# Mobile robot arm with 3D scanner

## Who needs it, and why
Crash-test laboratories measure wrecked cars by hand, which takes hours. They want a robot arm that drives itself round the car and scans it from stored views.

## Goals
- Carry 10 kg at the tool flange at full reach, scanning tool included.
- Reach at least 1.5 m from shoulder to wrist.
- Return to a stored view within 0.2 mm while the robot stays parked.
- Swing at least 300° each way at the arm's foot, cameras connected.
- Run for 3 hours at 600 W on average, from 48 V.
- Drive between stations at 0.8 m/s with the arm folded.
- Stand firm within 2 s of stopping, untouched.

## Where it works
- A 1.2 m aisle beside the car, with no room to turn round.
- Floors where one wheel may stand 7 mm off the plane of the others.
- Dry halls, 10 to 40 °C, with glass dust.
- People walk nearby: ISO 10218 and ISO 3691-4 apply.

## Limits
- Outline on the floor, arm aside: 1,350 × 850 mm.
- Mass: 300 kg, for the labs' goods lifts.

## Must fit
- Tool flange to ISO 9409-1-50-4-M6.
- Two cameras the labs already use: 428 mm long, 1.05 kg, four M4 threads, M12 plugs for power and data.
- A 17-inch laptop and a gamepad on board.

## Cost and supply
- 20 robots a year.
- Build cost €60,000 without cameras; one-off tooling €15,000 in all.
- We make the arm ourselves, so that we can repair its joints for ten years.
- We have machining, fabrication and assembly shops. Regional suppliers forge, mould, cast, stamp, extrude, spin, print, grind, plate and build electronics.

## Design

## What the brief asks of the structure

Ten kilograms at 1.73 m, the reach I settle on, is 170 N m at the shoulder before the arm weighs anything. With its own links I estimate 386 N m at the shoulder, 145 at the elbow and 18 at the first wrist joint. Weight and a controlled stop together tip the robot with up to 480 N m, provided the arm's ramps are held to 1.5 rad/s² at full stretch. These figures size the arm and its base.

## Moving along the car

Two driven wheels with castors would be cheaper, but must turn to change direction. A base at the size limit sweeps √(1350² + 850²) = 1,595 mm, and the aisle is 1,200. Four mecanum wheels of 203 mm let the robot slide sideways instead. Each has a 48 V, 400 W gearmotor with 24 N m at the wheel. Ramping 245 kg at 1 m/s² takes 245 N, or 6 N m a wheel, which leaves reserve for roller losses.

## Firm on an uneven floor

Four rigid wheels would leave one in the air over a 7 mm step. So the front axle is bolted fast, and the rear one rocks on a 20 mm pin, ±0.88° between steel stops.

A free rocker makes the base a triangle, though. I expect the weight about 340 mm behind the front axle, where it is only 269 × 440 / 780 = 152 mm sideways to the edge: 0.152 × 245 × 9.81 = 365 N m, under the 480 needed. Ballast for that would take the robot past 320 kg. Outriggers would need floor beside the car. Instead, two self-locking plungers run down onto the rear beam at each station. Then the half track counts: 0.269 × 245 × 9.81 = 647 N m, even on a light estimate of mass. A power cut asks more than the 480: with the gear's friction the shoulder's brake then slips at 444 / 0.7 = 634 N m, just 2% less than the 647, so this stop must be worked out and tried at full stretch before release. The safety controller frees the arm only while both plungers signal contact, and the wheels only while neither does.

The chassis is laser-cut S235, 8 mm thick and welded. The axle beams are folded from 8 mm S355.

## A cabinet that is also the pedestal

The arm stands at 1.13 m, which puts its shoulder at 1.37 m, near roof height. A welded steel cabinet would need machining after welding. Sawn 45 mm aluminium profiles need only drilling, counterboring and tapping, and their slots hold the 5 mm ABS panels. A 20 mm aluminium plate ties the top rails and takes the arm's six M8 screws; 480 N m loads the worst by 4 × 480 / (6 × 0.18) = 1.8 kN. Battery and electrics sit low on the chassis plate, behind hatches and a door.

## Six axes from three joint sizes

At 1.73 m one arc minute of backlash is 0.5 mm, so ordinary planetary gears miss the 0.2 mm target. I use strain wave gears, with a second encoder on each output.

- **Base and shoulder:** size 40, 120:1, rated 382 N m, peak 802. The motor gives 5.1 × 120 × 0.7 = 428 N m. The base lifts nothing; ramping the payload takes 10 × 1.73² × 1.5 = 45 N m, and the arm adds a similar amount.
- **Elbow:** size 32, 120:1, rated 178 N m. The motor gives 202 against 145.
- **Three wrists:** size 17, 100:1, rated 31 N m. The motor gives 35 against 18 at the first; the other two have shorter levers.

The outputs of the two larger sizes run in slim crossed roller bearings round the gear's cup. At the base, 480 N m makes 2 × 480 / 0.138 = 7 kN on a bearing rated 25 kN static.

Each brake is a sprung pin that catches a star behind the motor. A dead stop would shock the gear, so the star slips: 3.7 × 120 = 444 N m at the shoulder, above the load and below the gear's peak.

## Links that part at two screws

A ring of axial bolts needs spanner room behind every flange. Here two V-rims are wedged together by two clamp halves and two screws, so a joint comes off whole for repair. The upper arm is a 116 × 4 mm tube and the forearm 86 × 3 mm, bonded to their ends. At its turned seat the upper tube sees 386 N m as only 12 MPa, so strength is no concern there.

## Tooling for twenty a year

Die-cast housings and moulded caps would need a dozen tools, far beyond €15,000. The three joint housings and two bends are sand-cast in A356 from simple patterns, then turned where they fit. The base housing has no side port, so it is turned from bar. Caps, covers and cable holders are printed in PA12. Gears, bearings, motors, wheels, scanners and control units are bought.

## Cameras and their cables

The cameras sit 696 mm apart on a 25 mm profile, drawn against the flange by two saddles. The whole tool weighs 3.3 kg, which leaves 6.7.

The joints' own power and bus wires run through hollow shafts. The camera cables cannot: four of them bundle to about 13 mm, and the wrist's tube is 13 mm in bore and already in use. They run outside, strapped to the tubes, with loops at base, elbow and wrist for the turning.

## Power and stopping

A 48 V, 50 Ah battery feeds the drives through two contactors in series. A separate 24 V converter keeps the controls alive when those drop. Two laser scanners at opposite corners see 275° each, so together they cover all sides. Three fixed stop buttons and one on the handheld switch ramp everything down, then drop the contactors 1.2 s later.

## Building and servicing it

The chassis comes first, then axles, electrics, posts, panels and top plate. Each joint is built on the bench from the front: rear bearing, motor, front bearing, gear, seal and flange. Whatever is pressed on the shaft goes on while its other end stands on an anvil, so no ball bearing carries the force. Brake and board follow from the rear, and come off again under the cap. The arm is then clamped up link by link. Side skirts unscrew to change a wheel.

## Check against the brief

- **10 kg at full reach:** to be tested. The shoulder's 386 N m is 1% over the gear's rated 382, but that rating is for its life at 2,000 rpm. At full stretch the momentum limit of 25 kg m/s holds the arm to 37°/s, which is 37 / 6 × 120 = 740 rpm at the motor, so the gear wears at (386 / 382)³ × 740 / 2,000 = 0.38 of the rated pace. The load is about half the gear's peak. The motor's 428 N m leaves 11% on estimated weights and friction, and less if the payload's centre lies beyond the flange.
- **Reach:** met, 899 + 715 + 117 = 1,731 mm.
- **Return within 0.2 mm:** to be tested.
- **300° at the foot:** the joint turns 360° each way and the loops are cut for it. To be tested: near the ends of travel I expect the cables to bend tighter than they like, so the loom is a wearing part. The base loop must be made longer or led wider before release, until its bends suit the cables at 300° each way.
- **3 hours:** met, 0.8 × 48 × 50 / 600 = 3.2 h from a battery aged to 80% capacity. One of 40 Ah would be about 5 kg lighter, but by then would last only 0.8 × 48 × 40 / 600 = 2.6 h.
- **Speed:** met, 1.0 m/s; 0.3 m/s unless the arm is folded.
- **Firm in 2 s:** the plungers need at most 0.8 s; settling is to be tested.
- **Aisle:** met by the base beside the car, where it drives lengthwise and is 733 mm wide. Sliding sideways past the car's ends it takes up 1,183 mm, so it needs a wider way there. The folded arm's overhang is to be tested.
- **7 mm floor step:** met as drawn, 538 × 2 / 130 = 8.3 mm. But 7 mm takes 1.7 of the 2 mm gap at the stops, and welded and folded parts can vary by more than the rest. The stops must be made shorter and the gap set with shims under them, which isn't in the model yet.
- **Outline:** met, about 1,183 × 733 mm over the scanner plates.
- **Mass:** to be weighed. I estimate 245 kg, but the pieces may add up to 275, which is only 8% under the limit.
- **Dust and heat:** to be tested. Five joints are sealed, but the base joint is open below to the cabinet; its cap still needs a gasket and a seal round the cable. A fan that blew outward would draw glass dust in through the door's slots, so it blows inward through a filter mat on the back panel, and the slots let the air out. The heat must be measured with the mat in place.
- **Safety standards:** to be tested with an assessor. The joints have no hard stops, so stored paths must keep the arm off the cabinet and itself. The arm controller also enforces safety-rated limits on joint angles and on the space round the cabinet; they must be set and proved before release. The encoder rings tell a joint's angle but not which of its two turns it is in, so the limits must be checked after a power cut.
- **Flange, cameras, laptop, gamepad:** the first three are met, with four M6 on a 50 mm circle, four M4 screws a camera, and a 640 × 435 mm shelf for a 390 × 265 mm laptop. The gamepad has a holder, but its fit is to be tried with the real one. A 10 mm lip alone wouldn't keep the laptop on its shelf, so a strap between keys and hinge ties it down through two slots.
- **Repair:** the joints unclamp and open; ten years' supply of the bought gears and motors is still to be agreed.
- **Cost:** not costed. Quotes must show the build against €60,000, and the five casting patterns with their core boxes against €15,000. Sand casting, printing, sawn profiles and shared joint sizes serve it.

design.py (build123d, millimetres) builds the pieces and their assembly, and ends with product, the parts list, where each made piece names the folder of its shop programs. Its other words: bodies: what moves as one, the first standing still; joins: how the copies of a body hold; joints: a tree, each at 0 in the pose drawn; stops: copies that meet at the end of a range; couples: gears, screws, belts and cables; rolls: how it runs on the floor; order: each copy with the way it comes from, and how far; show: about six seconds of the product at work; along: threaded on before the wire is fixed; bends: pressed aside as the other moves; yearly: how many are made in a year; spec: the ratings, loads, sizes and flows of such a product; drives: what moves each axis; tools: tool points with their payload; harnesses: wires and cables with their ends, holds and runs, cut to length. Part 1 of 5:

FILE: design.py
"""Mobile 3D scanning robot: mecanum platform, profile cabinet, six-axis collaborative arm and a bar with two cameras."""

from collections import defaultdict, namedtuple
from functools import cache
from math import atan, cos, degrees, radians, sin, sqrt, tan

from build123d import *


# ---------------------------------------------------------------- standard sizes

PITCH = {3: 0.5, 4: 0.7, 5: 0.8, 6: 1, 8: 1.25, 10: 1.5}
CLEAR = {3: 3.4, 4: 4.5, 5: 5.5, 6: 6.6, 8: 9, 10: 11}  # ISO 273 medium
COUNTERBORE = {3: 6, 4: 8, 5: 10, 6: 11, 8: 14}
CAP_HEAD = {3: (5.5, 2.5), 4: (7, 3), 5: (8.5, 4), 6: (10, 5), 8: (13, 6), 10: (16, 8)}  # ISO 4762: head, key
BUTTON_HEAD = {3: (5.7, 2), 4: (7.6, 2.5), 5: (9.5, 3), 6: (10.5, 4), 8: (14, 5)}  # ISO 7380: head, key
PRESS = 0.04  # interference on the diameter, between ground faces (IT6)
PEG_PRESS = 0.08  # the ribs on the bought caps' pegs are drawn as crushed
BEARING_FIT = 0.01  # k5 on shafts, M6 in housings
BEARING_PLAY = 0.02  # of a ring that floats on its seat
SLIP = 0.04  # play of pilots
DOWEL_PLAY = 0.1  # in the piece that comes off its dowels
BOND = 0.1  # play of bonded seats
LEAD_IN = 0.5
EDGE_BREAK = 0.3  # on the rims of laser-cut plates, filed before the coat
DRILL_POINT = 118

X, Y, Z = Vector(1, 0, 0), Vector(0, 1, 0), Vector(0, 0, 1)
UP = (Align.CENTER, Align.CENTER, Align.MIN)
DOWN = (Align.CENTER, Align.CENTER, Align.MAX)
BOTH = (1, -1)
HANDS = {1: "left", -1: "right"}


def polar(r, angle, z=0):
    return Vector(r * cos(radians(angle)), r * sin(radians(angle)), z)


def circle_of(count, pcd, z, start=0):
    return [polar(pcd / 2, start + k * 360 / count, z) for k in range(count)]


def grid(xs, ys, z):
    return [Vector(x, y, z) for x in xs for y in ys]


# ---------------------------------------------------------------- arm sizes


class Sizes:
    def __init__(self, name, **sizes):
        self.name = name
        vars(self).update(sizes)


class Module(Sizes):
    """A joint module. Its axis is z, toward the output; its side port looks along x."""

    def __init__(self, name, **sizes):
        super().__init__(name, **sizes)
        self.front = self.face - self.rim.band / 2 - SEAL_LIP - BAND_PLAY
        self.gear_end = self.front - self.gear_deep
        self.ledge = self.gear_end - CARRIER_T - CARRIER_PLAY
        self.stack_top = self.ledge - COIL_ROOM[0] - self.coil
        self.stack_seat = self.stack_top - self.stack
        self.floor = self.stack_seat - self.coil - COIL_ROOM[1]
        self.wall = self.floor - self.wall_t
        self.race = self.wall + RACE_SHOULDER
        self.retainer = self.race + BEARING_W
        self.board = self.wall - BOARD_AT
        self.tube_end = self.wall - TUBE_AT
        self.boss = self.board - BOARD_T - GUIDE_RISE - GUIDE_T - self.pillar


class ArmModule(Module):
    """Its gear is a component set of catalogue size. The output runs in a slim crossed roller bearing that lies round the gear's cup."""

    def __init__(self, name, **sizes):
        super().__init__(name, **sizes)
        self.seat = self.gear_end
        self.cup_end = self.seat + self.gear_t + self.cup
        self.out = self.front + OUTPUT_RISE
        self.tube_top = self.out - TUBE_LIP
        self.crossed_d = self.crossed + 2 * CROSSED_W
        self.crossed_top = self.front - FLANGE_DEPTH - RING_NUT_T
        self.crossed_seat = self.crossed_top - CROSSED_W
        self.nut_thread = self.crossed_d + 2 * NUT_PITCH
        self.mouth = self.nut_thread + 1


class WristModule(Module):
    """Its gear is a unit with a crossed roller bearing of its own."""

    def __init__(self, name, **sizes):
        super().__init__(name, **sizes)
        self.out = self.front - FLANGE_DEPTH + OUTPUT_PILOT
        self.seat = self.out - self.gear_up
        self.tube_top = self.face
        self.mouth = self.gear_flange + 1


# V-rims, by which the links are clamped together
FLANK = 15
LARGE_RIM = Sizes("Large", d=140, neck=133, tip=5, band=22, pilot=112, dowel=6, screw=5)
MEDIUM_RIM = Sizes("Medium", d=108, neck=102, tip=5, band=22, pilot=84, dowel=5, screw=4)
SMALL_RIM = Sizes("Small", d=68, neck=63, tip=4, band=18, pilot=48, dowel=4, screw=3)
SPIGOT, PILOT_DEPTH, DOWEL_LENGTH, BAND_PLAY, CLAMP_GAP, GROOVE_PLAY = 3, 5, 12, 0.5, 0.6, 0.4
LARGE_CLAMP = Sizes("Large clamp", rim=LARGE_RIM, d=161, bevel=(1, 1))
MEDIUM_CLAMP = Sizes("Medium clamp", rim=MEDIUM_RIM, d=126, bevel=(1, 1))
SMALL_CLAMP = Sizes("Small clamp", rim=SMALL_RIM, d=82, bevel=(1, 1))
UPPER_ARM_CLAMP = Sizes("Upper arm clamp", rim=MEDIUM_RIM, d=164, bevel=(20, 5))
FOREARM_CLAMP = Sizes("Forearm clamp", rim=SMALL_RIM, d=98, bevel=(8, 4))

# Inside every joint
SEAL_LIP, SEAL_DEPTH, FLANGE_DEPTH, OUTPUT_PILOT = 2, 5, 5.5, 2
CORD, GROOVE_W, GROOVE_DEPTH, SEAL_GAP = 2, 2.6, 1.5, 0.25  # O-rings: squeezed 25% in the housing, and 12% where the flange turns
GASKET_T, GASKET_ROOM, GASKET_W = 3, 2, 3  # foam, squeezed by a third
OUTPUT_SCREWS, CUP_SCREWS, CUP_SCREW_L = 16, 8, 16
OUTPUT_RISE, TUBE_LIP, CUP_PILOT, CUP_PLAY, OUTPUT_WALL = 1, 2, 1.5, 1, 6
CROSSED_W, CROSSED_RING, CROSSED_SHOULDER = 8, 3, 2.5
RING_NUT_T, RING_NUT_NOSE, RUN_OUT, RING_NUT_SLOT = 8, 2.5, 1.5, (6, 2)  # slot: width, depth
RACE_SHOULDER, RETAINER_T, RETAINER_SCREW = 2, 1.5, 6
BEARING_W, BEARING_SECTION, CARRIER_T, CARRIER_PLAY, CARRIER_REBATE = 7, 12, 9.4, 0.1, 3
PRELOAD_ROOM, PRELOAD_STRIP, PRELOAD_W, PRELOAD_WAVES, PRELOAD_SQUEEZE = 1.2, 0.2, 2.6, 6, 0.18
TUBE_BEARING_W = 4
COIL_ROOM = (1.5, 4)  # before and behind the windings
MAGNET_OVERHANG, STACK_RIM = 2, 1.5
# Behind the rear wall, measured from it
HUB_AT, STAR_AT, STAR_T, THRUST_T, SPRING_T, NUT_T = 1, 3, 1.5, 1, 2.2, 5
SPRING_WAVES, SPRING_SQUEEZE, NUT_PITCH, FLAT_DEPTH, SET_SCREW = 5, 0.3, 1, 1, (3, 4, 1.4, 0.7)  # set screw: thread and length; its brass tip's diameter and length
PLATE_AT, PLATE_T, BOARD_AT, BOARD_T, TUBE_AT = 5.3, 4, 16, 1.6, 27.5
POST_AF, POST_D, POST_STUD, POST_EYE, POST_WASHER, POST_STANDOFF = 7, 5, 7, 8.4, (3.2, 7, 0.5), 6
PIN_GUIDE_D, PIN_GUIDE_AT, SOLENOID_AT, SOLENOID_NOSE = 8, 5, 15, 2
MAGNET_T, MAGNET_SPIGOT, MAGNET_GAP = 1.5, 2, 1.4  # the gap is to the board; the heads take 0.9 of it
RING_T, LOCK_T, TUBE_PITCH, TUBE_THREAD = 5.5, 2.5, 0.5, 6.5
GUIDE_RISE, GUIDE_T, GUIDE_SPOKE, GUIDE_PAD, EYE_H, EYE_WALL = 12, 2, 3.5, 7, 4, 1.8
PAD_T, SINK_STEPS = 3, (6.5, 10.5)  # the heat block reaches over the brake's star, and its screws lie under the motor socket's pins
THRUST_AT, HUB_END, BOARD_TOP = STAR_AT + STAR_T, BOARD_AT - MAGNET_GAP - MAGNET_T, BOARD_AT + BOARD_T
SPRING_AT, FLATS_AT, SHAFT_END = THRUST_AT + THRUST_T, THRUST_AT - 0.4, HUB_END - MAGNET_SPIGOT - 0.4 - TUBE_BEARING_W
NUT_AT, HUB_THREAD_AT, HUB_STEP = SPRING_AT + SPRING_T, SPRING_AT + 0.5, SHAFT_END + 0.2
POST_END = BOARD_AT - POST_STANDOFF - POST_WASHER[2]
PILLAR_ANGLES, SOLENOID_ANGLE, LEADS_ANGLE, LEAD_HOLE = (60, 180, 300), 120, 240, 9
SOLENOID_D, SOLENOID_L, SOLENOID_THREAD, BRAKE_PIN, BRAKE_STROKE, STAR_TEETH = 12, 20, (8, 0.75), 4, 3, 4
SOCKET_ANGLES = {"J1": 329, "J2": 151, "J3": 90, "J4": 272, "J5": 208}  # on the board: link in, link out, motor, brake, fused link to the wrist
STANDOFF_AF, STUD = 5.5, 6
ARM_SET = Sizes("Arm", bearing=35, shaft_bore=28, tube=26, tube_wall=2, tube_bearing=(25, 32), sleeve=40, ring=50, magnet=(29, 44.5), pole=2, pin_r=36, pillar_r=47,
                retainer=(56, 63), tooth=(9, 3.5), bow=3.3, sway=2,
                board=104, notch_r=40, socket_r=41, motor_r=43, eye_r=45, eye=6.6, sink=(24, 25.5, 39, 50), sink_screw=(7, 45), grams=(11, 16, 3, 4))
WRIST_SET = Sizes("Wrist", bearing=25, shaft_bore=18, tube=16, tube_wall=1.5, tube_bearing=(15, 21), sleeve=30, ring=38, magnet=(18, 34.5), pole=1.5, pin_r=27, pillar_r=33,
                  retainer=(45, 52), tooth=(7, 3), bow=2.2, sway=1,
                  board=74, notch_r=28, socket_r=28, motor_r=31, eye_r=33, eye=4, sink=(16, 20, 29, 36), sink_screw=(4.5, 32.5), grams=(9, 13, 1.4, 2))
CAP_WALL, CAP_PLAY, CAP_CROWN, CAP_BOSS, BLEND = 2.4, 0.6, 2, 11, 4

# With 10 kg at full reach, shoulder, elbow and wrist 1 carry 386, 145 and 18 N m. Through gears of 70% efficiency their motors lift 428, 202 and 35 N m without end.
# amps is the phase current at the gear's rated torque; its peak takes 42, 36 and 9 A.
# The wave springs are squeezed 0.6 and press with 560, 330 and 80 N. Each nut is set against a torque wrench and locked, so that the brakes slip at 3.7, 2.2 and 0.4 N m.
# At the joints that is 444, 264 and 40 N m, or 634, 377 and 57 with the gears' friction: over the load, and under the gears' peak.
# gear_screw is count, thread and length. At a friction of 0.15 each ring of screws in the two larger joints carries 1.3 times the gear's peak or more.
LARGE = ArmModule(
    "Large", rim=LARGE_RIM, kit=ARM_SET, clamp=LARGE_CLAMP, face=104, port=96, barrel=(158, 148), rear=-80, branch=141, pillar=20,
    cap=156, cap_end=-97, skirt=-48, cap_round=14,
    bay=138, sleeve=140, sleeve_front=146, sleeve_bevel=10, wall_t=13, lead_r=46, strip=0.65, spring_grams=3.4,
    size=40, ratio=120, gear=118, gear_flange=135, gear_pcd=127, gear_screw=(24, 4, 25), gear_t=17, gear_deep=52.5, teeth_d=101.6, cam=(15, 20),
    cup=28.6, cup_boss=(32, 64, 8.5), cup_pcd=50, cup_screw=10, crossed=130, crossed_kn=25, output=126, output_pcd=98, output_screw=(5, 16),
    stator=115, stack=30, coil=6.5, air=87, rotor=72, slots=24, poles=28,
    rated=382, peak=802, speed=120, motor=5.1, amps=20, gear_grams=(850, 340, 510), crossed_grams=(70, 130), motor_grams=(830, 240, 430))
MEDIUM = ArmModule(
    "Medium", rim=MEDIUM_RIM, kit=ARM_SET, clamp=MEDIUM_CLAMP, face=80, port=77, barrel=(123, 116), rear=-64, branch=109, pillar=20,
    cap=123, cap_end=-101, skirt=-48, cap_round=14,
    bay=107, sleeve=110, sleeve_front=119, sleeve_bevel=16, wall_t=9, lead_r=42.5, strip=0.55, spring_grams=2.9,
    size=32, ratio=120, gear=90, gear_flange=110, gear_pcd=100, gear_screw=(12, 5, 25), gear_t=14, gear_deep=45.5, teeth_d=81.3, cam=(12, 16),
    cup=23.8, cup_boss=(27, 52, 6.8), cup_pcd=40, cup_screw=8, crossed=100, crossed_kn=19, output=95, output_pcd=70, output_screw=(5, 16),
    stator=85, stack=23, coil=5.5, air=63, rotor=51, slots=18, poles=20,
    rated=178, peak=459, speed=180, motor=2.4, amps=14, gear_grams=(445, 178, 267), crossed_grams=(55, 105), motor_grams=(410, 115, 190))
SMALL = WristModule(
    "Small", rim=SMALL_RIM, kit=WRIST_SET, clamp=SMALL_CLAMP, face=60, port=57, barrel=(83, 82), rear=-48, branch=73, pillar=16,
    cap=88, cap_end=-92, skirt=-24, cap_round=13,
    bay=75, sleeve=77, sleeve_front=77, sleeve_bevel=0, wall_t=9, lead_r=31, strip=0.28, spring_grams=0.9,
    size=17, ratio=100, gear=62, gear_flange=76, gear_pcd=69, gear_screw=(12, 3, 12), gear_t=6, gear_deep=40.5, teeth_d=43, cam=(8, 13),
    gear_up=19, output=50, output_pcd=40, output_screw=(3, 12),
    stator=60, stack=10, coil=4.5, air=43, rotor=33, slots=18, poles=20,
    rated=31, peak=70, speed=180, motor=0.5, amps=4, gear_grams=(470, 170, 50), motor_grams=(68, 70, 54))
WAY_D, WAY_R, WAY_TILT, WAY_DEPTH, WAY_W = 8, 33, 20, 32, 44  # slanted cable way of the small housing, and cored one of the medium
GREASE_Z, GREASE_ANGLES, GREASE_WAY = 13, (120, 240), 2  # the wrist housings' grease port and its vent

FOOT_Z, FOOT_D, FOOT_T, FOOT_PCD, FOOT_BOLTS, FOOT_DOWEL = -44, 204, 18, 180, 6, 8
BASE_CAP_END, BASE_NOTCH = -104, (16, -92)  # notch: width, and where it ends
UPPER_ARM = Sizes("Upper arm", corner="Shoulder", drive=LARGE, head=MEDIUM, clamp=UPPER_ARM_CLAMP, length=899, tube=116, tube_wall=4,
                  sweep=78, girth=146, rise=91, socket=128, nose=118, lid=116, wall=6, lap=36)
FOREARM = Sizes("Forearm", corner="Elbow", drive=MEDIUM, head=SMALL, clamp=FOREARM_CLAMP, length=715, tube=86, tube_wall=3,
                sweep=61, girth=118, rise=68, socket=96, nose=82, lid=92, wall=6, lap=26)
LID_WALL, LID_LAND, LID_LEDGE, LID_RIM, TUBE_COLLAR = 8, 15, 6, 1, 5
SKIM = 1  # turned off the drawn tubes' diameters, where they are bonded

# Tool flange to ISO 9409-1-50-4-M6
TOOL_L, TOOL_BODY, TOOL_D, TOOL_STEP, TOOL_PCD, TOOL_RECESS, TOOL_DOWEL = 34, 74, 63, 6, 50, 31.5, 6
TOOL_SCREW_Z = 20
TOOL_ROOM, TOOL_RELIEF, TOOL_SOCKET_Z = (43, 19.5), (28, 24), 16  # diameter and depth, before and behind the tool board
TOOL_BOARD, TOOL_BOARD_PCD, TOOL_NOTCH, TOOL_PLUG_Y = 42, 34, (15, 10), 5
TOOL_PINS = {"AI0": "white", "AI1": "brown", "DI1": "green", "DI0": "yellow", "+24V": "grey", "DO1": "pink", "DO0": "blue", "GND": "red"}  # M8, IEC 61076-2-104

# Turn of each output as drawn, from the turn at which the arm stands straight up
ZERO = {"base": 90, "shoulder": 180, "elbow": 180, "wrist 1": 180, "wrist 2": 180, "wrist 3": 180}
POSE = {"base": -12.3, "shoulder": 23.3, "elbow": -90, "wrist 1": 6.5, "wrist 2": -8.5, "wrist 3": -30}
FOLDED = {"base": 12, "shoulder": -60, "elbow": -60, "wrist 3": 30}
JOINT_TURN = 360  # each way from there

# ---------------------------------------------------------------- cabinet sizes

PROFILE = 45
REAR, MID, FRONT, SIDE = -710, -275, 280, 320
PLATFORM_Z, SHELF_Z, DECK_Z = 230, 680, 1140
HALF = PROFILE / 2
INNER, CORE_Y, POST_TOP = SIDE - PROFILE, SIDE - HALF, DECK_Z - PROFILE
SHELF_T, DECK_T, DOOR_T, PANEL_T, SHEET_PLAY = 6, 2.5, 3, 5, 0.3
# The panels stand between the springy lips of edging strips, which take sheet of 4.5 to 6. Over 30 K the largest grows 1.1 in width and 1.8 in height more than its frame.
PANEL_GROWTH, EDGING_DEPTH, EDGING_WALL, EDGING_BARB, EDGING_PINCH = (1, 3), 8.3, 0.8, 0.5, 0.3  # growth: room at each side, and above
SUPPORT_T, RAIL_PITCH, SCREW_GRIP, BUTTON_BORE = 20, 165, 32, 14.5
SUPPORT_Z = DECK_Z - HALF + SUPPORT_T / 2
SPACER = DECK_Z - DECK_T - SUPPORT_Z
SHELF_RAIL_Z = SHELF_Z - SHELF_T - HALF
CROSS_RAIL_Z = SHELF_RAIL_Z - PROFILE
ARM_AT = Vector(-25, -20, 0)

# T-slot sections: slot width, lip, room behind the lip, depth of its upright sides, depth, floor
SQUARE_45 = Sizes("45 x 45", a=PROFILE, slot=(8.2, 3.5, 17, 8, 12.5, 9), core=6.8, void=7.5, edge=3, round=False)
ROUND_45 = Sizes("R45", a=PROFILE, slot=SQUARE_45.slot, core=6.8, void=7.5, edge=1, round=True)
SQUARE_40 = Sizes("40 x 40", a=40, slot=SQUARE_45.slot, core=6.8, void=6, edge=3, round=False)
SQUARE_25 = Sizes("25 x 25", a=25, slot=(6.2, 2, 11.5, 4.5, 7.5, 5.5), core=4.2, void=0, edge=2.5, round=False)

PANEL_IN = (EDGING_DEPTH - EDGING_WALL - PANEL_GROWTH[0], SQUARE_45.slot[4] - PANEL_GROWTH[1])  # into a post, and into the rail above
EDGINGS = {"Tall edging": (PLATFORM_Z, POST_TOP), "Low edging": (PLATFORM_Z, SHELF_RAIL_Z - HALF), "Back edging": (CROSS_RAIL_Z + HALF, POST_TOP)}

STRUT_X, WEDGE_HOLE, WEDGE_GRIP = -657, 16, 4  # the lower screw ends in the rear post's slot
STRUT_Z, STRUT_HOLE = SHELF_Z + MID - STRUT_X, 18
CORNER_WALL, CORNER_SKIN, PEG = 6, 2, (6, 12, 22)  # peg: diameter, tip and mouth along the diagonal
WASHERS, WASHER_T = {6: (6.4, 12), 8: (8.4, 16)}, 1.6  # ISO 7089
LUG_T = 5  # of the sintered holders

DECK_SCREWS = grid((-208, 208), (-258, 258), 0)
EYES = grid((-42,), (-240, 240), 0)
GLANDS, GLAND_THREAD, GLAND_CABLE = grid((-175,), (34, -26), 0), 20, 7
GROMMETS, GROMMET, GROMMET_CUT = grid((-176, -140), (-157, -182), 0), (33, 23, 10), (27, 19)
SERVICE_AT, SERVICE, SERVICE_CUT = Vector(-60, -149), (48, 13, 3), (42, 9)
AERIAL_AT, AERIAL = Vector(2, -158), (16, 55)
BUNDLE_D = 14.6
PERCH_X, PERCH_Y, PERCH_RISE, PERCH_L, PERCH_FEET, PERCH_FOOT_X = -305, 27, 55, 132, (-10, 82), -224
CRADLE_Y, CRADLE = 41, (44, 91, 30, 41)  # length, width, height, radius of the seat
PAD_AT, PAD, PAD_SCREWS = Vector(-240, 174), (50, 94, 35), grid((0,), (-32, 32), 0)
PAD_SEAT, PAD_FLOOR, PAD_BACK, PAD_SCOOP, PAD_POCKET = 46, 9, 12, (240, 5), 26  # scoop: radius, depth
SHELF_SCREWS, SHELF_RAIL_SCREWS = grid((REAR + HALF,), (-252, 0, 252), 0), (-600, -340)
LIP_X, LIP = -702, (8, 550, 10)
LAPTOP_AT, LAPTOP, LID_LEAN = Vector(-541, 39, SHELF_Z), (265, 390, 22), 19
LAPTOP_STRAP, LAPTOP_STRAP_AT = (10, 1.5), LAPTOP_AT + X * 115.5  # width, thickness; between keys and hinge, clear of the side's plugs
HANDHELD_AT, HANDHELD_RISE, GRIP_SOLE = Vector(-508, -238, SHELF_Z), 48, -22
GRIP = [(-40, -22, 28, 18), (-20, -28, 26, 19), (0, -30, 25, 19), (20, -33, 29, 22), (48, -40, 34, 27), (72, -37, 34, 27), (90, -25, 27, 21), (98, -12, 16, 12)]  # x, two y, half height
GRIP_HEAD_AT, GRIP_HEAD, GRIP_NOSE = Vector(-39, 10), (74, 31, 20), -72  # head: diameter, top, radius of its edge
SHIELD_AT, SHIELD, SHIELD_EDGE = Vector(61, -3, 12), (32, 25), 13  # shield: radius, height
STOP_AT, STOP_LEAN, STOP_SEAT = Vector(70, -13, 36), 28, (36, 16)
TRIGGER_AT, TRIGGER, TRIGGER_LEAN = Vector(-3, -17, 10), (42, 14, 18), 35
OVAL, OVALS = (12, 6), {"lamp": (Vector(-27, 37, 27), Vector(0.25, 0.57, 0.78)), "key": (Vector(54, 25, 19), Vector(0, 0.63, 0.78))}  # place, and the way it faces
DOCK_AT, DOCK, DOCK_T, DOCK_LUG, DOCK_SCREWS = Vector(-70, 6), (80, 30), 6, 4, grid((-94,), (-14, 26), 0)  # dock: diameter of its foot, half width of its cup
MARKER_AT, MARKER_BOX = Vector(-488, -228, SHELF_Z), (180, 138, 18)
DOOR_SCREWS = grid((-220, 220), (PLATFORM_Z + HALF, SHELF_RAIL_Z), 0)
HATCH_X, HATCH_Z, HATCH_LAP, INSERT = 212, (40, 320), (16, 34), (6, 5)
HATCH_RISES = (0, 470)
HATCH_SCREWS = grid((-190, 0, 190), (HATCH_Z[0] - 18, HATCH_Z[1] + 18), 0)
SWITCH_AT, SWITCH, SWITCH_THREAD, CHARGE_AT, CHARGE_L = Vector(100, 315), (56, 56, 46), 22, Vector(0, 360), 30
LEADS_AT = Vector(MID - 40, INNER - 30)
FAN_Z, FAN, FAN_PITCH = 950, (120, 25), 105
FAN_FILTER = (3, 12)  # thickness of its foot, whole depth
# Fixed emergency stops in IEC 60947-5-1 holes: at the front of each side panel, and over the laptop
SIDE_STOP_AT, BACK_STOP_AT, STOP_HOLE, STOP_DISC = Vector(160, 415), Vector(200, 1020), 22.3, (30, 60, 0.5)
STOP_COLLAR, STOP_HEAD, STOP_NUT, STOP_NECK, STOP_BLOCKS, STOP_PITCH = (29.5, 11), (40, 19, 39), (29, 6), 13, (20, 38, 47), 7

# ---------------------------------------------------------------- platform sizes

CHASSIS_X, CHASSIS_T, SKIRT_T, END_Z, SKIRT_Z = (REAR - 10, FRONT + 10), 8, 4, 150, 100
UNDER, CHASSIS_HALF = PLATFORM_Z - CHASSIS_T, (CHASSIS_X[1] - CHASSIS_X[0]) / 2
SILL, SILL_SCREWS, END_SCREW_Z = (560, 50), grid((-255, -85, 85, 255), (-30,), 0), (-16, -54)
BUMPER_L, BUMPER_SCREW_Y, LIGHT_Y, LIGHT_L, LIGHT_W = 592, 200, 21, 92, 7.8
# The arm stands nearer the rigid front axle, and moves only while the rear one is locked. The robot then rights itself with about 900 N m forward and 720 N m sideways.
# The arm's safety limits hold its momentum, in kg m/s, and its ramps, in rad/s2 at full stretch: there it turns at 37 degrees a second at most, and at full speed only folded.
# Its weight and a stop together then tip with 480 N m at most.
ARM_MOMENTUM, ARM_RAMP = 25, 1.5
AXLES = {"front": 175, "rear": -605}
WHEEL_D, WHEEL_Z, ROLLERS, ROLLER_D, ROLLER_L = 203, (16, 98), 10, 34, 80
BEAM_T, BEAM_R, BEAM_X, BEAM_Y, BEAM_SIDE, BEAM_END = 8, 12, 68, 220, 60, 136
BUFFER_D, BUFFER_H, BUFFER_PLATE, BUFFER_BUSH = 40, 30, 2, (12.5, 9)
AXLE_POST, ROCKER_STOP, STOP_Y = (40, 29), (20, 27), 120  # diameter, length
BEAM_Z = UNDER - AXLE_POST[1]
AXLE_BOLTS, STOP_BOLTS = grid((-26, 26), (-165, 165), 0), grid((0,), (-STOP_Y, STOP_Y), 0)
ROCK = round(degrees(atan((AXLE_POST[1] - ROCKER_STOP[1]) / (STOP_Y + ROCKER_STOP[0] / 2))), 2)
LOCKS = {f"{hand} axle lock": Vector(AXLES["rear"], side * 155, PLATFORM_Z) for side, hand in HANDS.items()}
LOCK_CASE, LOCK_FOOT, LOCK_BOLTS, PLUNGER, LOCK_LIFT = (42, 110), (70, 8), grid((-28, 28), (0,), 0), (12, 35), 5  # plunger: diameter, and length in the case
PIVOT_D, PIVOT_Z, PIVOT_PLAY, PIVOT_BUSH, PIVOT_RIB = 20, 156, 0.05, (23, 11.5, 30, 1.5), (420, 30, 30)  # bush: outside, length, flange, its thickness; rib: length, depth at its ends, eye
RIB_X, RIB_Z = BEAM_X + PIVOT_BUSH[3] + 0.5, PIVOT_Z - PIVOT_RIB[2]
PIVOT_L = 2 * (RIB_X + CHASSIS_T)
MOTOR, MOTOR_PILOT, MOTOR_PCD, MOTOR_SHAFT, MOTOR_KEY, MOTOR_SOCKET_Z = (80, 175), 50, 70, (20, 53.5), 6, -140
END_WASHER = (30, 3)
# The scanners' axes stand outside the wheels and skirts, at opposite corners. Each faces along its corner's diagonal, so its 275 degrees take in one end and one whole side.
SCANNER_OUT = (42, 5)
SCANNER_PLATES = [Location((x + side * SCANNER_OUT[0], -side * (SIDE + SCANNER_OUT[1]), END_Z - CHASSIS_T), (0, 0, 90 - 90 * side)) for side, x in zip(BOTH, CHASSIS_X[::-1])]
SCANNER, SCANNER_TURN, SCANNER_SCREWS = (80, 47, 33), 45, grid((-30, 30), (33,), 0)
SCANNERS = [plate * Rot(0, 0, SCANNER_TURN) for plate in SCANNER_PLATES]
SCANNER_SOCKETS = [Vector(20, SCANNER[0] / 2 + 8, z) for z in (-34, -13)]  # M12, on its back: supply with safety outputs, and Ethernet
FLOOR_HOLES, FLOOR_HOLE = grid((-395,), (-170, 130), 0), 40
FLOOR_MOUNTS = {"front": (0, -110, UNDER), "middle": (-240, -170, UNDER), "front drives": (-110, 60, UNDER), "drives": (-270, 130, UNDER)}
END_MOUNTS, AXLE_MOUNTS = {"tail": (CHASSIS_X[0], 90, END_Z + 16)}, {"nose": (AXLES["front"] + BEAM_X, -90, BEAM_Z - 40)}
WALL_MOUNTS = {f"{name} {k}": (MID + HALF + PANEL_T / 2, y, z) for name, y in (("riser", -100), ("camera riser", -190), ("stop riser", 150)) for k, z in enumerate((720, 860), 1)}
SIDE_MOUNTS = {side: {f"{hand} {k}": (x, side * (CORE_Y - PANEL_T / 2), PLATFORM_Z + SIDE_STOP_AT.Y) for k, x in enumerate((-140, 50), 1)} for side, hand in HANDS.items()}
ARM_MOUNTS = {"arm": ARM_AT + (122, 0, SUPPORT_Z - SUPPORT_T)}
BATTERY_X, BATTERY, STRAP_Y = -95, (220, 440, 200), 150
BATTERY_PLUGS = grid((-70,), (-192, -100), 0)  # load and charge
BATTERY_STRAP = Sizes("Battery strap", span=BATTERY[0] + 0.6, high=BATTERY[2], wide=30, foot=28, t=3, r=3)
TIE_RAIL = Sizes("Tie rail", span=440, high=150, wide=16, foot=28, t=3, r=3)
TIE_RAIL_X = -465

# Bought electrics on the chassis plate: size, place and sockets on the top face
UNITS = [
    Sizes("Breaker", size=(70, 36, 75), at=[(-290, -235)], grams=300, finish="light grey plastic", bought="two-pole DC breaker 60 V 50 A with 10 A fused tap",
          ports={"in": (22, 0), "out": (-22, 0), "tap": (0, 0)}),
    Sizes("Contactor", size=(70, 50, 85), at=[(-290, -150), (-290, -60)], grams=520, finish="dark grey plastic", bought="two-pole safety contactor 60 V DC 63 A with mirror contact, coil 24 V 5 W",
          ports={"in": (22, 0), "out": (0, 0), "coil": (-24, 0)}),
    Sizes("Inrush limiter", size=(70, 60, 60), at=[(-290, 35)], grams=380, finish="aluminium", bought="precharge module 60 V 63 A: 10 ohm resistor with timed bypass",
          ports={"in": (18, 0), "out": (-18, 0)}),
    Sizes("Fuse block", size=(70, 150, 45), at=[(-290, 180)], grams=420, finish="black plastic", bought="blade fuse block 58 V with minus bar, one 30 A and four 15 A fuses",
          ports={"in": (18, -55), "arm": (18, 50), "drives": (-18, 0)}),
    Sizes("Converter", size=(132, 70, 60), at=[(-574, -215)], grams=760, finish="aluminium", bought="DC-DC converter 48 V to 24 V 360 W with fused outlets",
          ports={"in": (-55, 0), "laptop": (-33, 0), "cameras": (-11, 0), "fan": (11, 0), "out": (33, 0), "arm": (55, 0)}),
    Sizes("Safety controller", size=(132, 90, 70), at=[(-574, -85)], grams=560, finish="yellow plastic",
          bought="two-channel safety controller 24 V 8 W with delayed outputs, speed monitor on CANopen Safety and Ethernet",
          ports={"arm": (-55, -24), "buttons": (-33, -24), "front": (-11, -24), "rear": (11, -24), "supply": (33, -24), "locks": (55, -24),
                 "stop": (-55, 24), "lan": (-33, 24), "can in": (-11, 24), "drives": (11, 24), "can out": (33, 24), "coils": (55, 24)}),
    Sizes("Platform computer", size=(110, 130, 55), at=[(-585, 65)], grams=1400, finish="black paint", bought="fanless platform controller 24 V 40 W with CAN and WLAN",
          ports={"supply": (35, -40), "lan": (35, 40), "can": (35, 0), "usb": (-10, 40), "aerial": (-10, 0), "light": (-10, -40)}),
    Sizes("Network switch", size=(110, 80, 45), at=[(-585, 221)], grams=540, finish="blue paint", bought="gigabit Ethernet switch 24 V 7 W, eight ports",
          ports={"supply": (44, -20), "1": (44, 20), "2": (0, -20), "3": (0, 20), "4": (-44, -20), "5": (-44, 20), "6": (22, -20), "7": (22, 20), "8": (-22, -20)}),
    Sizes("Arm controller", size=(150, 451, 168), at=[(142, 0)], grams=4300, finish="aluminium",
          bought="arm controller for 48 V DC, 720 W, 1.5 kW for 2 s, with electronic fuse, 24 V logic input, safe stop inputs, braking resistor "
                 f"and safety limits set to {ARM_MOMENTUM} kg m/s and {ARM_RAMP} rad/s2, and on joint angles and the space round the cabinet",
          ports={"supply": (-40, 180), "arm": (0, -20), "bus": (0, 20), "lan": (-40, -170), "stop": (-40, -120), "logic": (30, -190), "pendant": (30, 80)}),
]
EAR, SOCKET = 13, (16, 30, 6)

# ---------------------------------------------------------------- tool sizes; z runs from the flange's face, x along the bar

BAR_L, CAMERA_X = 680, 348
SADDLE, SADDLE_GAP = (14, 50, 36), 0.5
BRACKET, BRACKET_T, BRACKET_SCREWS = (50, 60, 60), 5, (18, 38)  # foot, upright, width
CAMERA_Z = SQUARE_25.a + BRACKET_T + 1
CAMERA_L, CAMERA_TUBE, CAMERA_HEAD, PROCESSOR = 428, (52, 56), (57, 62, 58), (68, 26, 200)
CAMERA_MID = PROCESSOR[1] + CAMERA_TUBE[1] / 2
CAMERA_SCREWS = [(y, z) for y in (-20, 20) for z in (14, 44)]
CAMERA_SOCKET_Y, PLUG = 28, (15, 46)  # M12, IEC 61076-2
WINDOW_Y, WINDOW, LENS_Y, DUST_CAP_AT = 178, (22, 30, 1.5), -120, Vector(-32, -74)
STRAP_W, STRAP_T, STRAP_PLAY = 22, 2, 0.5
HOLDER, HOLDER_EYE, HOLDER_RISE, HOLDER_FLOOR, HOLDER_SLIT, EYE_FLARE = 30, 24, 17, 3, 5, 1.5
SPOUT_R, SPOUT_BEND, SPOUT_GRIP, SPOUT_LEAN = 56, 70, 65, 25
TARGET, TARGETS_X, TARGET_Z = (8, 0.3), (-243, 64), 5.4
DATA_CABLE = 5.6
ANCHOR, ANCHOR_RISE, ANCHOR_BORE, ANCHOR_FLOOR, ANCHOR_RIB = (22, 24), 15, 12.8, 4, (6, 0.8)

# ---------------------------------------------------------------- features

Bore = namedtuple("Bore", "kind at along d depth pitch through")


def drilled(places, along, d, depth, kind="drill", through=True):
    return [Bore(kind, Vector(at), along, d, depth, 0, through) for at in places]


def spotfaced(places, along, d, depth):
    return drilled(places, along, d, depth, "flat", False)


def reamed(places, along, d, depth, through=False):
    return drilled(places, along, d, depth, "ream", through)


def tapped(places, along, d, depth, pitch=None, through=False):
    return [Bore("tap", Vector(at), along, d, depth, pitch or PITCH[d], through) for at in places]


def pilot(hole):
    """Diameter and full depth of the drill that opens a hole."""
    if hole.kind == "tap":
        return round(hole.d - hole.pitch + 0.01, 1), hole.depth + 3 * hole.pitch
    if hole.kind == "ream":
        return hole.d - 0.2, hole.depth + 0.5
    return hole.d, hole.depth


def cut_holes(holes):
    cutters = []
    for hole in holes:
        outline = [(0, 0), (hole.d / 2, 0), (hole.d / 2, hole.depth)]
        if hole.through or hole.kind == "flat":
            outline.append((0, hole.depth))
        else:
            d, depth = pilot(hole)
            outline += [(d / 2, hole.depth), (d / 2, depth)] * (d < hole.d) + [(0, depth + d / 2 / tan(radians(DRILL_POINT / 2)))]
        cutter = Solid.revolve(Face(Wire.make_polygon([(r, 0, z) for r, z in outline])), 360, Axis.Z)
        cutters.append(Plane(hole.at, z_dir=hole.along) * cutter)
    add(cutters, mode=Mode.SUBTRACT)


def eased(*points):
    """A turned outline of (diameter, z); a third number chamfers that corner."""
    out = []
    for k, (d, z, *size) in enumerate(points):
        if not size:
            out.append((d, z))
            continue
        for other in (points[k - 1], points[(k + 1) % len(points)]):
            way = Vector((other[0] - d) / 2, other[1] - z).normalized() * size[0]
            out.append((round(d + 2 * way.X, 3), round(z + way.Y, 3)))
    return out


def turn(outline, axis=Axis.Z, mode=Mode.ADD):
    """Revolves an outline of (diameter, length along the axis)."""
    across = -X if abs(axis.direction.Z) > 0.5 else Z
    with BuildSketch(Plane(axis.position, x_dir=across, z_dir=across.cross(axis.direction))) as half:
        Polygon(*[(d / 2, z) for d, z in outline], align=None)
    revolve(half.sketch, axis, mode=mode)


def make_turned(outline, holes=()):
    with BuildPart() as piece:
        turn(outline)
        if holes:
            cut_holes(holes)
    return piece.part


def make_ring(bore, d, length):
    with BuildPart() as ring:
        Cylinder(d / 2, length, align=UP)
        Hole(bore / 2)
    return ring.part


def block(x, y, z, mode=Mode.ADD):
    """A box between two x, two y and two z."""
    with Locations((sum(x) / 2, sum(y) / 2, sum(z) / 2)):
        Box(abs(x[1] - x[0]), abs(y[1] - y[0]), abs(z[1] - z[0]), mode=mode)


def hexagon(across_flats, z, height, mode=Mode.ADD, rotation=30):
    with BuildSketch(Plane.XY.offset(z)) as section:
        RegularPolygon(across_flats / 2, 6, major_radius=False, rotation=rotation)
    extrude(section.sketch, height, mode=mode)


# ---------------------------------------------------------------- standard parts


def make_cap_screw(d, length):
    head, key = CAP_HEAD[d]
    with BuildPart() as screw:
        turn(eased((0, -length), (d, -length, d / 10), (d, 0), (head, 0), (head, d, d / 10), (0, d)))
        hexagon(key, d, -0.55 * d, Mode.SUBTRACT)
    return screw.part


def make_button_screw(d, length):
    head, key = BUTTON_HEAD[d]
    high = 0.55 * d
    with BuildPart() as screw:
        with BuildSketch(Plane.XZ):
            with BuildLine():
                Polyline((0.4 * d, high), (0, high), (0, -length), (0.4 * d, -length), (d / 2, d / 10 - length), (d / 2, 0), (head / 2, 0), (head / 2, d / 12))
                RadiusArc((0.4 * d, high), (head / 2, d / 12), 0.7 * head)
            make_face()
        revolve(axis=Axis.Z)
        hexagon(key, high, -0.35 * d, Mode.SUBTRACT)
    return screw.part


def standoff_depth(length):
    return min(length - 1, 8)


def make_standoff(length):
    with BuildPart() as standoff:
        hexagon(STANDOFF_AF, 0, length)
        Cylinder(1.5, STUD, align=DOWN)
        with Locations((0, 0, length)):
            Hole(1.5, standoff_depth(length))
    return standoff.part


def make_set_screw():
    """A set screw with a brass tip, which ends on z = 0."""
    d, length, tip, out = SET_SCREW
    with BuildPart() as screw:
        turn(eased((0, 0), (tip, 0), (tip, out), (d, out, d / 10), (d, length, d / 10), (0, length)))
        hexagon(d / 2, length, -0.4 * d, Mode.SUBTRACT)
    return screw.part


def make_insert():
    d, length = INSERT
    return make_turned([(5, 0), (d, 0), (d, -length), (5, -length)])


def make_dowel(d, length):
    return make_turned(eased((0, 0), (d, 0, 0.4), (d, length, 0.4), (0, length)))


def raceway(d, wide):
    """The groove of the balls, in a round of this diameter."""
    return [(d, 0.25 * wide), (d - 1, 0.4 * wide), (d - 1, 0.6 * wide), (d, 0.75 * wide)]


def make_inner_ring(d, wide=BEARING_W, thick=2):
    land = d + 2 * thick
    return make_turned(eased((d, 0, 0.3), (land, 0), *raceway(land, wide), (land, wide), (d, wide, 0.3)))


def make_outer_ring(bore, d, wide=BEARING_W, thick=2):
    """The outer ring with its two shields; the row of balls or rollers is drawn as a ridge"""
    shield, race, balls = bore + 2 * thick + 0.4, d - 2 * thick, raceway(bore + 2 * thick + 0.1, wide)[::-1]
    return make_turned(eased((shield, 0.4), (race, 0.4), (race, 0), (d, 0, 0.3), (d, wide, 0.3), (race, wide), (race, wide - 0.4), (shield, wide - 0.4), *balls))


# ---------------------------------------------------------------- bought parts of a joint


def output_thread(m):
    return 1.5 * m.output_screw[0]


def output_screws(m, z):
    return circle_of(OUTPUT_SCREWS, m.output_pcd, z)


def cup_screws(m, z):
    return circle_of(CUP_SCREWS, m.cup_pcd, z)


def spline_holes(m):
    return drilled(gear_screws(m, m.seat + m.gear_t), -Z, CLEAR[m.gear_screw[1]], m.gear_t)


def make_circular_spline(m):
    """The teeth are drawn as a smooth face"""
    bore, d, top = m.teeth_d + 0.6, m.gear_flange - SLIP, m.seat + m.gear_t
    return make_turned(eased((bore, m.seat, 0.3), (d, m.seat, 0.8), (d, top, 0.3), (bore, top, 0.3)), spline_holes(m))


def make_cup(m):
    """The flexspline of a component set. Its maker taps the boss, bores the wave generator and drills the circular spline to the arm maker's drawing"""
    (bore, boss, thick), d, wall, floor = m.cup_boss, m.teeth_d, 1, m.cup_end - CUP_PILOT - CUP_PLAY
    outline = eased((bore, m.cup_end - thick), (boss - SLIP, m.cup_end - thick), (boss - SLIP, floor - wall), (d - 2 * wall, floor - wall, 2), (d - 2 * wall, m.gear_end + CUP_PLAY),
                    (d, m.gear_end + CUP_PLAY), (d, floor, 2.6), (boss - SLIP, floor), (boss - SLIP, m.cup_end, LEAD_IN), (bore, m.cup_end, LEAD_IN))
    return make_turned(outline, drilled(cup_screws(m, m.cup_end), -Z, m.cup_screw, thick))


def make_gear_case(m):
    """Circular spline and outer ring of the crossed roller bearing, turned and drilled to the arm maker's drawing. The grease ways slant, and open in the relief beyond the teeth"""
    top, flange, teeth_end, relief = m.out - OUTPUT_PILOT - 1, m.seat + m.gear_t, m.gear_end + m.cam[0] + 2 * CUP_PLAY, m.teeth_d + 2.6
    outline = eased((m.teeth_d + 0.6, m.gear_end), (m.gear - SLIP, m.gear_end, 0.8), (m.gear - SLIP, m.seat), (m.gear_flange, m.seat, LEAD_IN), (m.gear_flange, flange, LEAD_IN),
                    (m.gear, flange), (m.gear, top, 0.8), (m.output + 0.6, top), (m.output + 0.6, m.seat + 2), (relief, m.seat + 2), (relief, teeth_end), (m.teeth_d + 0.6, teeth_end))
    ways = [hole for out in grease_ports(m)
            for hole in drilled([out * (m.gear / 2 + 1) + Z * (GREASE_Z - 1)], (Z - out).normalized(), GREASE_WAY, ((m.gear - relief) / 2 + 2) * sqrt(2))]
    return make_turned(outline, spline_holes(m) + ways)


def make_flexspline(m):
    """The cup of a unit, on the inner ring of its crossed roller bearing."""
    bore, cup, boss, disc, ring = m.kit.tube + 2, m.teeth_d, m.teeth_d - 12, m.seat + 1.7, m.seat + 2.3
    outline = eased((bore, m.seat), (cup - 2, m.seat), (cup - 2, m.gear_end + CUP_PLAY), (cup, m.gear_end + CUP_PLAY), (cup, disc), (boss, disc), (boss, ring), (m.output, ring),
                    (m.output, m.out, LEAD_IN), (bore, m.out, LEAD_IN))
    return make_turned(outline, spotfaced(output_screws(m, m.out), -Z, m.output_screw[0], output_thread(m) + 2))


def make_wave_generator(m):
    """The oval cam and its bearing, drawn round"""
    bore, cam, start, (wide, hub) = m.kit.bearing - 1, m.teeth_d - 2.4, m.gear_end + CUP_PLAY, m.cam
    return make_turned(eased((bore, start, LEAD_IN), (cam, start, LEAD_IN), (cam, start + wide, LEAD_IN), (bore + 8, start + wide), (bore + 8, start + hub), (bore, start + hub)))


def make_stator(m):
    with BuildPart() as stack:
        with BuildSketch(Plane.XY.offset(m.stack_seat)):
            Circle((m.stator - SLIP) / 2)
            Circle(m.air / 2, mode=Mode.SUBTRACT)
            with PolarLocations(m.air / 2, m.slots):
                Rectangle(2.4, 1.2, mode=Mode.SUBTRACT)
        extrude(amount=m.stack)
    return stack.part


def make_windings(m):
    inner, outer = m.air + 2.6, m.stator - 2 * STACK_RIM - 1
    with BuildPart() as windings:
        for root, tip in ((m.stack_top, m.stack_top + m.coil), (m.stack_seat, m.stack_seat - m.coil)):
            turn(eased((inner, root), (outer, root), (outer, tip, 1.2), (inner, tip, 1.2)))
    return windings.part


def make_rotor(m):
    outer = m.air / 2 - 0.6
    with BuildPart() as rotor:
        with BuildSketch(Plane.XY.offset(m.stack_seat - MAGNET_OVERHANG)):
            Circle(outer)
            Circle(m.rotor / 2, mode=Mode.SUBTRACT)
            with PolarLocations(outer, m.poles):
                Rectangle(4, 0.6, mode=Mode.SUBTRACT)
        extrude(amount=m.stack + 2 * MAGNET_OVERHANG)
    return rotor.part


def make_motor_encoder_ring(kit):
    """Two tracks of 32 and 31 pole pairs on a steel back, whose spigot is bonded in the brake hub. Their field dies away within a pole's width, so neither ring reaches the other's head."""
    (bore, d), spigot = kit.magnet, kit.tube_bearing[1] - SLIP
    return make_turned(eased((bore, -MAGNET_SPIGOT), (spigot, -MAGNET_SPIGOT, 0.3), (spigot, 0), (d, 0), (d, MAGNET_T), (bore, MAGNET_T)))


def make_output_encoder_ring(kit):
    """A hub with the same tracks on its upper face. Its bore is centred by the cable tube's seat, and its thread sets the gap to the head."""
    bore, d, back = kit.tube_bearing[0], kit.magnet[1], RING_T - 2 * MAGNET_T
    return make_turned(eased((bore, 0, 0.3), (bore + 7, 0, 0.3), (bore + 7, back), (d, back, 0.3), (d, RING_T, 0.3), (bore, RING_T, 0.3)))

def make_wave_washer(bore, outside, strip, room, waves, squeeze):
    """Drawn at its free height, into the two faces that it presses on."""
    swing = (room + 2 * squeeze - strip) / 2
    with BuildLine() as rims:
        for d in (bore, outside):
            Spline(*[polar(d / 2, angle, swing * (1 + cos(radians(waves * angle))) - squeeze) for angle in range(0, 360, 60 // waves)], periodic=True)
    return Part([Solid.extrude(Face.make_surface_from_curves(*rims.edges()), Z * strip)])


def make_wave_spring(m):
    return make_wave_washer(m.kit.sleeve + 0.6, m.kit.ring, m.strip, SPRING_T, SPRING_WAVES, SPRING_SQUEEZE)


def preload_size(kit):
    outside = kit.bearing + BEARING_SECTION - 0.4
    return round(outside - 2 * PRELOAD_W, 1), outside


def make_preload_washer(kit):
    return make_wave_washer(*preload_size(kit), PRELOAD_STRIP, PRELOAD_ROOM, PRELOAD_WAVES, PRELOAD_SQUEEZE)


def make_gap_pad(kit):
    wide, inner, foot, _ = kit.sink
    with BuildPart() as pad:
        block((-wide / 2, wide / 2), (inner, foot), (0, PAD_T))
    return pad.part


def make_solenoid():
    nose = SOLENOID_THREAD[0]
    return make_turned(eased((BRAKE_PIN + 0.3, -SOLENOID_NOSE), (nose, -SOLENOID_NOSE, 0.3), (nose, 0), (SOLENOID_D, 0), (SOLENOID_D, SOLENOID_L, 0.8), (0, SOLENOID_L),
                             (0, SOLENOID_L - 4), (6.2, SOLENOID_L - 4), (6.2, 3), (BRAKE_PIN + 0.3, 3)))


def make_brake_pin():
    """Without power its spring drops it between the star's teeth."""
    tip = STAR_AT + STAR_T + 0.8 - SOLENOID_AT
    return make_turned(eased((0, tip), (BRAKE_PIN, tip, 0.3), (BRAKE_PIN, 3 + BRAKE_STROKE), (6, 3 + BRAKE_STROKE), (6, SOLENOID_L - 4), (0, SOLENOID_L - 4)))


# ---------------------------------------------------------------- housings


def rim_outline(rim, face, way):
    """From the mating face over the V-rim to the end of its neck; way is the sign of the direction into the piece."""
    flank = round((rim.d - rim.neck) / 2 * tan(radians(FLANK)), 3)
    steps = [(rim.d - 2 * LEAD_IN, 0), (rim.d, LEAD_IN), (rim.d, rim.tip), (rim.neck, rim.tip + flank), (rim.neck, neck_length(rim))]
    return [(d, face + way * z) for d, z in steps]


def neck_length(rim):
    return rim.band / 2 + BAND_PLAY


def pilot_outline(rim, face, way):
    return [(rim.pilot + 2 * LEAD_IN, face), (rim.pilot, face + way * LEAD_IN), (rim.pilot, face + way * PILOT_DEPTH)]


def dowel_places(rim, centre):
    return [Vector(centre) + Y * side * (rim.pilot + rim.neck) / 4 for side in BOTH]


def dowel_holes(rim, centre, along, loose=True):
    """The dowels only clock a link; its torque passes by the friction of the clamped rims."""
    return reamed(dowel_places(rim, centre), along, rim.dowel + DOWEL_PLAY * loose, DOWEL_LENGTH / 2 + loose)


def gear_screws(m, z):
    count = m.gear_screw[0]
    return circle_of(count, m.gear_pcd, z, 180 / count)


def gear_bore(m, uncut):
    """From the seal's seat down to the gear's; uncut gives it as it is bored, before its thread."""
    if m is SMALL:
        return [(m.mouth, m.seat)]
    start, end, minor, seat, shoulder = m.front - FLANGE_DEPTH, m.crossed_top + RUN_OUT, m.nut_thread - NUT_PITCH, m.crossed_d + BEARING_PLAY, m.crossed_d - 2 * CROSSED_SHOULDER
    thread = [(minor, start - 1)] if uncut else [(m.nut_thread, start - LEAD_IN), (m.nut_thread, end), (minor, end)]
    return [(m.mouth, start), *thread, (minor, m.crossed_top), (seat, m.crossed_top - LEAD_IN), (seat, m.crossed_seat), (shoulder, m.crossed_seat),
            (shoulder, m.seat + m.gear_t + (shoulder - m.gear_flange) / 2), (m.gear_flange, m.seat + m.gear_t), (m.gear_flange, m.seat)]


def drive_bore(m, uncut=False):
    """Seats of seal, output bearing, gear, carrier, stator and rear bearing, all bored from the front"""
    coils, bearing, well = m.stator - 2 * STACK_RIM, m.kit.bearing + BEARING_SECTION, m.kit.retainer[1] + 2
    return eased((m.mouth + 2 * LEAD_IN, m.front), (m.mouth, m.front - LEAD_IN), *gear_bore(m, uncut), (m.gear, m.seat, LEAD_IN), (m.gear, m.ledge), (m.stator, m.ledge, 0.3),
                 (m.stator, m.stack_seat), (coils, m.stack_seat), (coils, m.floor), *[(well, m.floor), (well, m.retainer)] * (m.retainer < m.floor),
                 (bearing - BEARING_FIT, m.retainer, LEAD_IN), (bearing - BEARING_FIT, m.race), (bearing - 3, m.race), (bearing - 3, m.wall))


def retainer_screws(kit, z):
    return circle_of(4, kit.retainer[0], z, 45)


def front_holes(m):
    _, d, length = m.gear_screw
    return tapped(gear_screws(m, m.seat), -Z, d, length - m.gear_t + 1.5) + tapped(retainer_screws(m.kit, m.retainer), -Z, 3, RETAINER_SCREW - RETAINER_T + 1)


def brake_posts(m):
    return [polar(m.kit.pillar_r, -angle, m.wall) for angle in PILLAR_ANGLES[1:]]


def rear_holes(m):
    return (tapped([polar(m.kit.pillar_r, -PILLAR_ANGLES[0], m.wall), *[(at.X, -at.Y, m.wall) for at in sink_screws(m.kit)]], Z, 3, STUD + 1) + tapped(brake_posts(m), Z, POST_D, POST_STUD + 1.3)
            + drilled([polar(m.lead_r, LEADS_ANGLE, m.wall)], Z, LEAD_HOLE, m.wall_t + COIL_ROOM[1], through=False))


def cable_way(m):
    along = Vector(sin(radians(WAY_TILT)), 0, cos(radians(WAY_TILT)))
    return spotfaced([Vector(WAY_R, 0, m.wall) - along * 3], along, WAY_D, WAY_DEPTH) if m is SMALL else []


def barrel_d(m, z):
    return m.barrel[1] + (m.barrel[0] - m.barrel[1]) * (z - m.rear) / (m.front - m.rear)


def grease_ports(m):
    return [polar(1, angle) for angle in GREASE_ANGLES if m is SMALL]


def grease_holes(m):
    r = barrel_d(m, GREASE_Z) / 2
    return [hole for out in grease_ports(m) for hole in tapped([out * r + Z * GREASE_Z], -out, 3, r - m.gear / 2 + 0.5, through=True)]


@cache
def housing_skin(m):
    """The barrel, blended into its side branch."""
    with BuildPart() as skin:
        turn([(0, m.rear), (m.barrel[1], m.rear), (m.barrel[0], m.front), (0, m.front)])
        shoulder = m.port - neck_length(m.rim)
        turn([(0, 0), (m.branch, 0), (m.branch, shoulder), (0, shoulder)], Axis.X)
        fillet(skin.edges().filter_by(GeomType.BSPLINE), BLEND)
    return skin.part


@cache
def port_room(m):
    """The cored room between the port and the motor's sleeve"""
    with BuildPart() as room:
        if m is MEDIUM:  # a window through the rear wall
            block((0, m.bay / 2), (-WAY_W / 2, WAY_W / 2), (m.wall - 4, 0))
            Cylinder(m.bay / 2 - 1, 2 * m.port, mode=Mode.INTERSECT)
        turn([(0, 0), (m.rim.pilot - 4, 0), (m.rim.pilot - 4, m.port), (0, m.port)], Axis.X)
        turn(eased((0, m.wall - 4), (m.sleeve, m.wall - 4, m.sleeve_bevel + 4), (m.sleeve, m.stack_top), (m.sleeve_front, m.ledge), (m.sleeve_front, m.front), (0, m.front)), mode=Mode.SUBTRACT)
    return room.part


def make_housing(m):
    with BuildPart() as housing:
        add(housing_skin(m))
        turn([(0, m.port), *rim_outline(m.rim, m.port, -1), (0, m.port - neck_length(m.rim))], Axis.X)
        turn([(0, m.front), *drive_bore(m), (m.bay, m.wall), (m.bay, m.rear), (0, m.rear)], mode=Mode.SUBTRACT)
        add(port_room(m), mode=Mode.SUBTRACT)
        turn([(0, m.port), *pilot_outline(m.rim, m.port, -1), (0, m.port - PILOT_DEPTH)], Axis.X, Mode.SUBTRACT)
        cut_holes(front_holes(m) + rear_holes(m) + cable_way(m) + grease_holes(m) + dowel_holes(m.rim, (m.port, 0, 0), -X))
    return housing.part


def base_outline(uncut=False):
    m, top = LARGE, FOOT_Z + FOOT_T
    return eased(*drive_bore(m, uncut), (m.bay, m.wall), (m.bay, FOOT_Z, 1), (FOOT_D, FOOT_Z, 1), (FOOT_D, top, 3), (m.barrel[0], top, 3), (m.barrel[0], m.front, LEAD_IN))


def foot_dowels(z):
    return circle_of(2, FOOT_PCD, z, 30)


def foot_holes():
    return drilled(circle_of(FOOT_BOLTS, FOOT_PCD, FOOT_Z), Z, CLEAR[8], FOOT_T) + reamed(foot_dowels(FOOT_Z), Z, FOOT_DOWEL + DOWEL_PLAY, 11)


def make_base_housing():
    return make_turned(base_outline(), front_holes(LARGE) + rear_holes(LARGE) + foot_holes())


def make_base_cap():
    """Hangs through the support plate and guards the base joint's board; the arm can be set down on it. The arm cable leaves by its notch"""
    m, d, (notch, notch_end) = LARGE, LARGE.bay - 2 * CAP_PLAY, BASE_NOTCH
    pillars = [polar(m.kit.pillar_r, angle, m.boss) for angle in PILLAR_ANGLES]
    with BuildPart() as cap:
        turn(eased((0, BASE_CAP_END), (d, BASE_CAP_END, 3), (d, m.wall - CAP_PLAY, 1), (d - 2 * CAP_WALL, m.wall - CAP_PLAY), (d - 2 * CAP_WALL, BASE_CAP_END + CAP_WALL, 2), (0, BASE_CAP_END + CAP_WALL)))
        with Locations(*pillars):
            Cylinder(CAP_BOSS / 2, m.boss - BASE_CAP_END, align=DOWN)
        with BuildSketch(Plane.YZ):
            with Locations((0, m.wall)):
                SlotCenterToCenter(2 * (m.wall - notch_end), notch, rotation=90)
        extrude(amount=d, mode=Mode.SUBTRACT)
        cut_holes(drilled(pillars, -Z, CLEAR[3], CAP_WALL) + spotfaced([at - Z * CAP_WALL for at in pillars], -Z, 6.6, m.boss - BASE_CAP_END))
    return cap.part


def cap_body(m, wall):
    """The cap's dome, or with wall the room inside it."""
    r, end = m.cap / 2 - wall, m.cap_end + wall
    tip = r - (m.rear - m.cap_end) / 12
    with BuildPart() as dome:
        with BuildSketch(Plane.XZ) as half:
            with BuildLine():
                Polyline((0, end), (0, m.rear), (r, m.rear), (tip, end + CAP_CROWN))
                TangentArc((0, end), (tip, end + CAP_CROWN), tangent=(1, 0))
            make_face()
            fillet(half.vertices().sort_by_distance((tip, end, 0))[0], m.cap_round - wall)
        revolve(axis=Axis.Z)
    return dome.part


def make_cap(m):
    """A deep cap that is screwed to three standoffs, and squeezes a gasket on the housing's end; its skirt sweeps back round the branch."""
    r, land = m.cap / 2, m.rear - GASKET_ROOM
    pillars = [polar(m.kit.pillar_r, angle, m.boss) for angle in PILLAR_ANGLES]
    with BuildPart() as room:
        add(cap_body(m, CAP_WALL))
        turn([(m.bay + 1, m.rear), (m.cap, m.rear), (m.cap, land - CAP_WALL), (m.bay + 1, land - CAP_WALL)], mode=Mode.SUBTRACT)
        turn([(0, m.rear), (m.barrel[1] + 2 * CAP_PLAY, m.rear), (m.barrel[1] + 2 * CAP_PLAY, land), (0, land)])
        with Locations(*pillars):
            Cylinder(CAP_BOSS / 2, m.boss - m.cap_end, align=DOWN, mode=Mode.SUBTRACT)
    with BuildPart() as cap:
        turn([(m.barrel[1] + 2 * CAP_PLAY, m.rear), (m.cap, m.rear), (m.cap, m.skirt - 4), (m.cap - 2, m.skirt), (barrel_d(m, m.skirt) + 2 * CAP_PLAY, m.skirt)])
        with BuildSketch(Plane.XZ):
            with BuildLine():
                TangentArc((-r / 2, m.skirt + 0.5), (r + 1, m.rear + 0.5), tangent=(1, 0))
                Polyline((r + 1, m.rear + 0.5), (r + 1, 0), (-r / 2, 0), (-r / 2, m.skirt + 0.5))
            make_face()
        extrude(amount=r + 1, both=True, mode=Mode.SUBTRACT)
        add(cap_body(m, 0))
        add(room.part, mode=Mode.SUBTRACT)
        cut_holes(drilled(pillars, -Z, CLEAR[3], CAP_WALL) + spotfaced([at - Z * CAP_WALL for at in pillars], -Z, 6.6, m.boss - m.cap_end))
    return cap.part


# ---------------------------------------------------------------- made parts of a joint


def ring_groove(d, z):
    return [(d, z - GROOVE_W / 2), (d - 2 * GROOVE_DEPTH, z - GROOVE_W / 2), (d - 2 * GROOVE_DEPTH, z + GROOVE_W / 2), (d, z + GROOVE_W / 2)]


def ring_z(m):
    return m.front - 1 - GROOVE_W / 2


def make_o_ring(bore):
    with BuildPart() as ring:
        Torus((bore + CORD) / 2, CORD / 2)
    return ring.part


def make_cap_gasket(m):
    return make_ring(m.bay, m.barrel[1], GASKET_T)


def tube_seat(m, top, bottom):
    """The bore in which the cable tube is bonded, under a lip that leads the wires out."""
    bore, seat = m.kit.tube - 2 * m.kit.tube_wall, m.kit.tube + BOND
    return [(bore, top, 1.5), (bore, m.tube_top), (seat, m.tube_top), (seat, bottom, LEAD_IN)]


def output_hub_outline(m, stock=0):
    """Screwed to the cup's boss; it reaches back over the cup and carries the crossed roller bearing"""
    boss, bore, floor, seat, shoulder = m.cup_boss[1], m.crossed - 2 * OUTPUT_WALL, m.cup_end - CUP_PILOT, m.crossed + BEARING_FIT + stock, m.crossed + 2 * CROSSED_SHOULDER
    end, step = m.crossed_seat - 3, m.crossed_top - 0.3
    return eased(*tube_seat(m, m.out, m.cup_end), (boss, m.cup_end), (boss, floor, 0.3), (bore, floor, 1), (bore, end, LEAD_IN), (shoulder, end, LEAD_IN), (shoulder, m.crossed_seat),
                 (seat, m.crossed_seat), (seat, step, LEAD_IN + stock / 2), (m.output, step), (m.output, m.out, LEAD_IN))


def output_hub_holes(m):
    return drilled(cup_screws(m, m.out), -Z, CLEAR[m.cup_screw], m.out - m.cup_end) + tapped(output_screws(m, m.out), -Z, m.output_screw[0], m.out - m.cup_end + CUP_PILOT, through=True)


def make_output_hub(m):
    return make_turned(output_hub_outline(m), output_hub_holes(m))
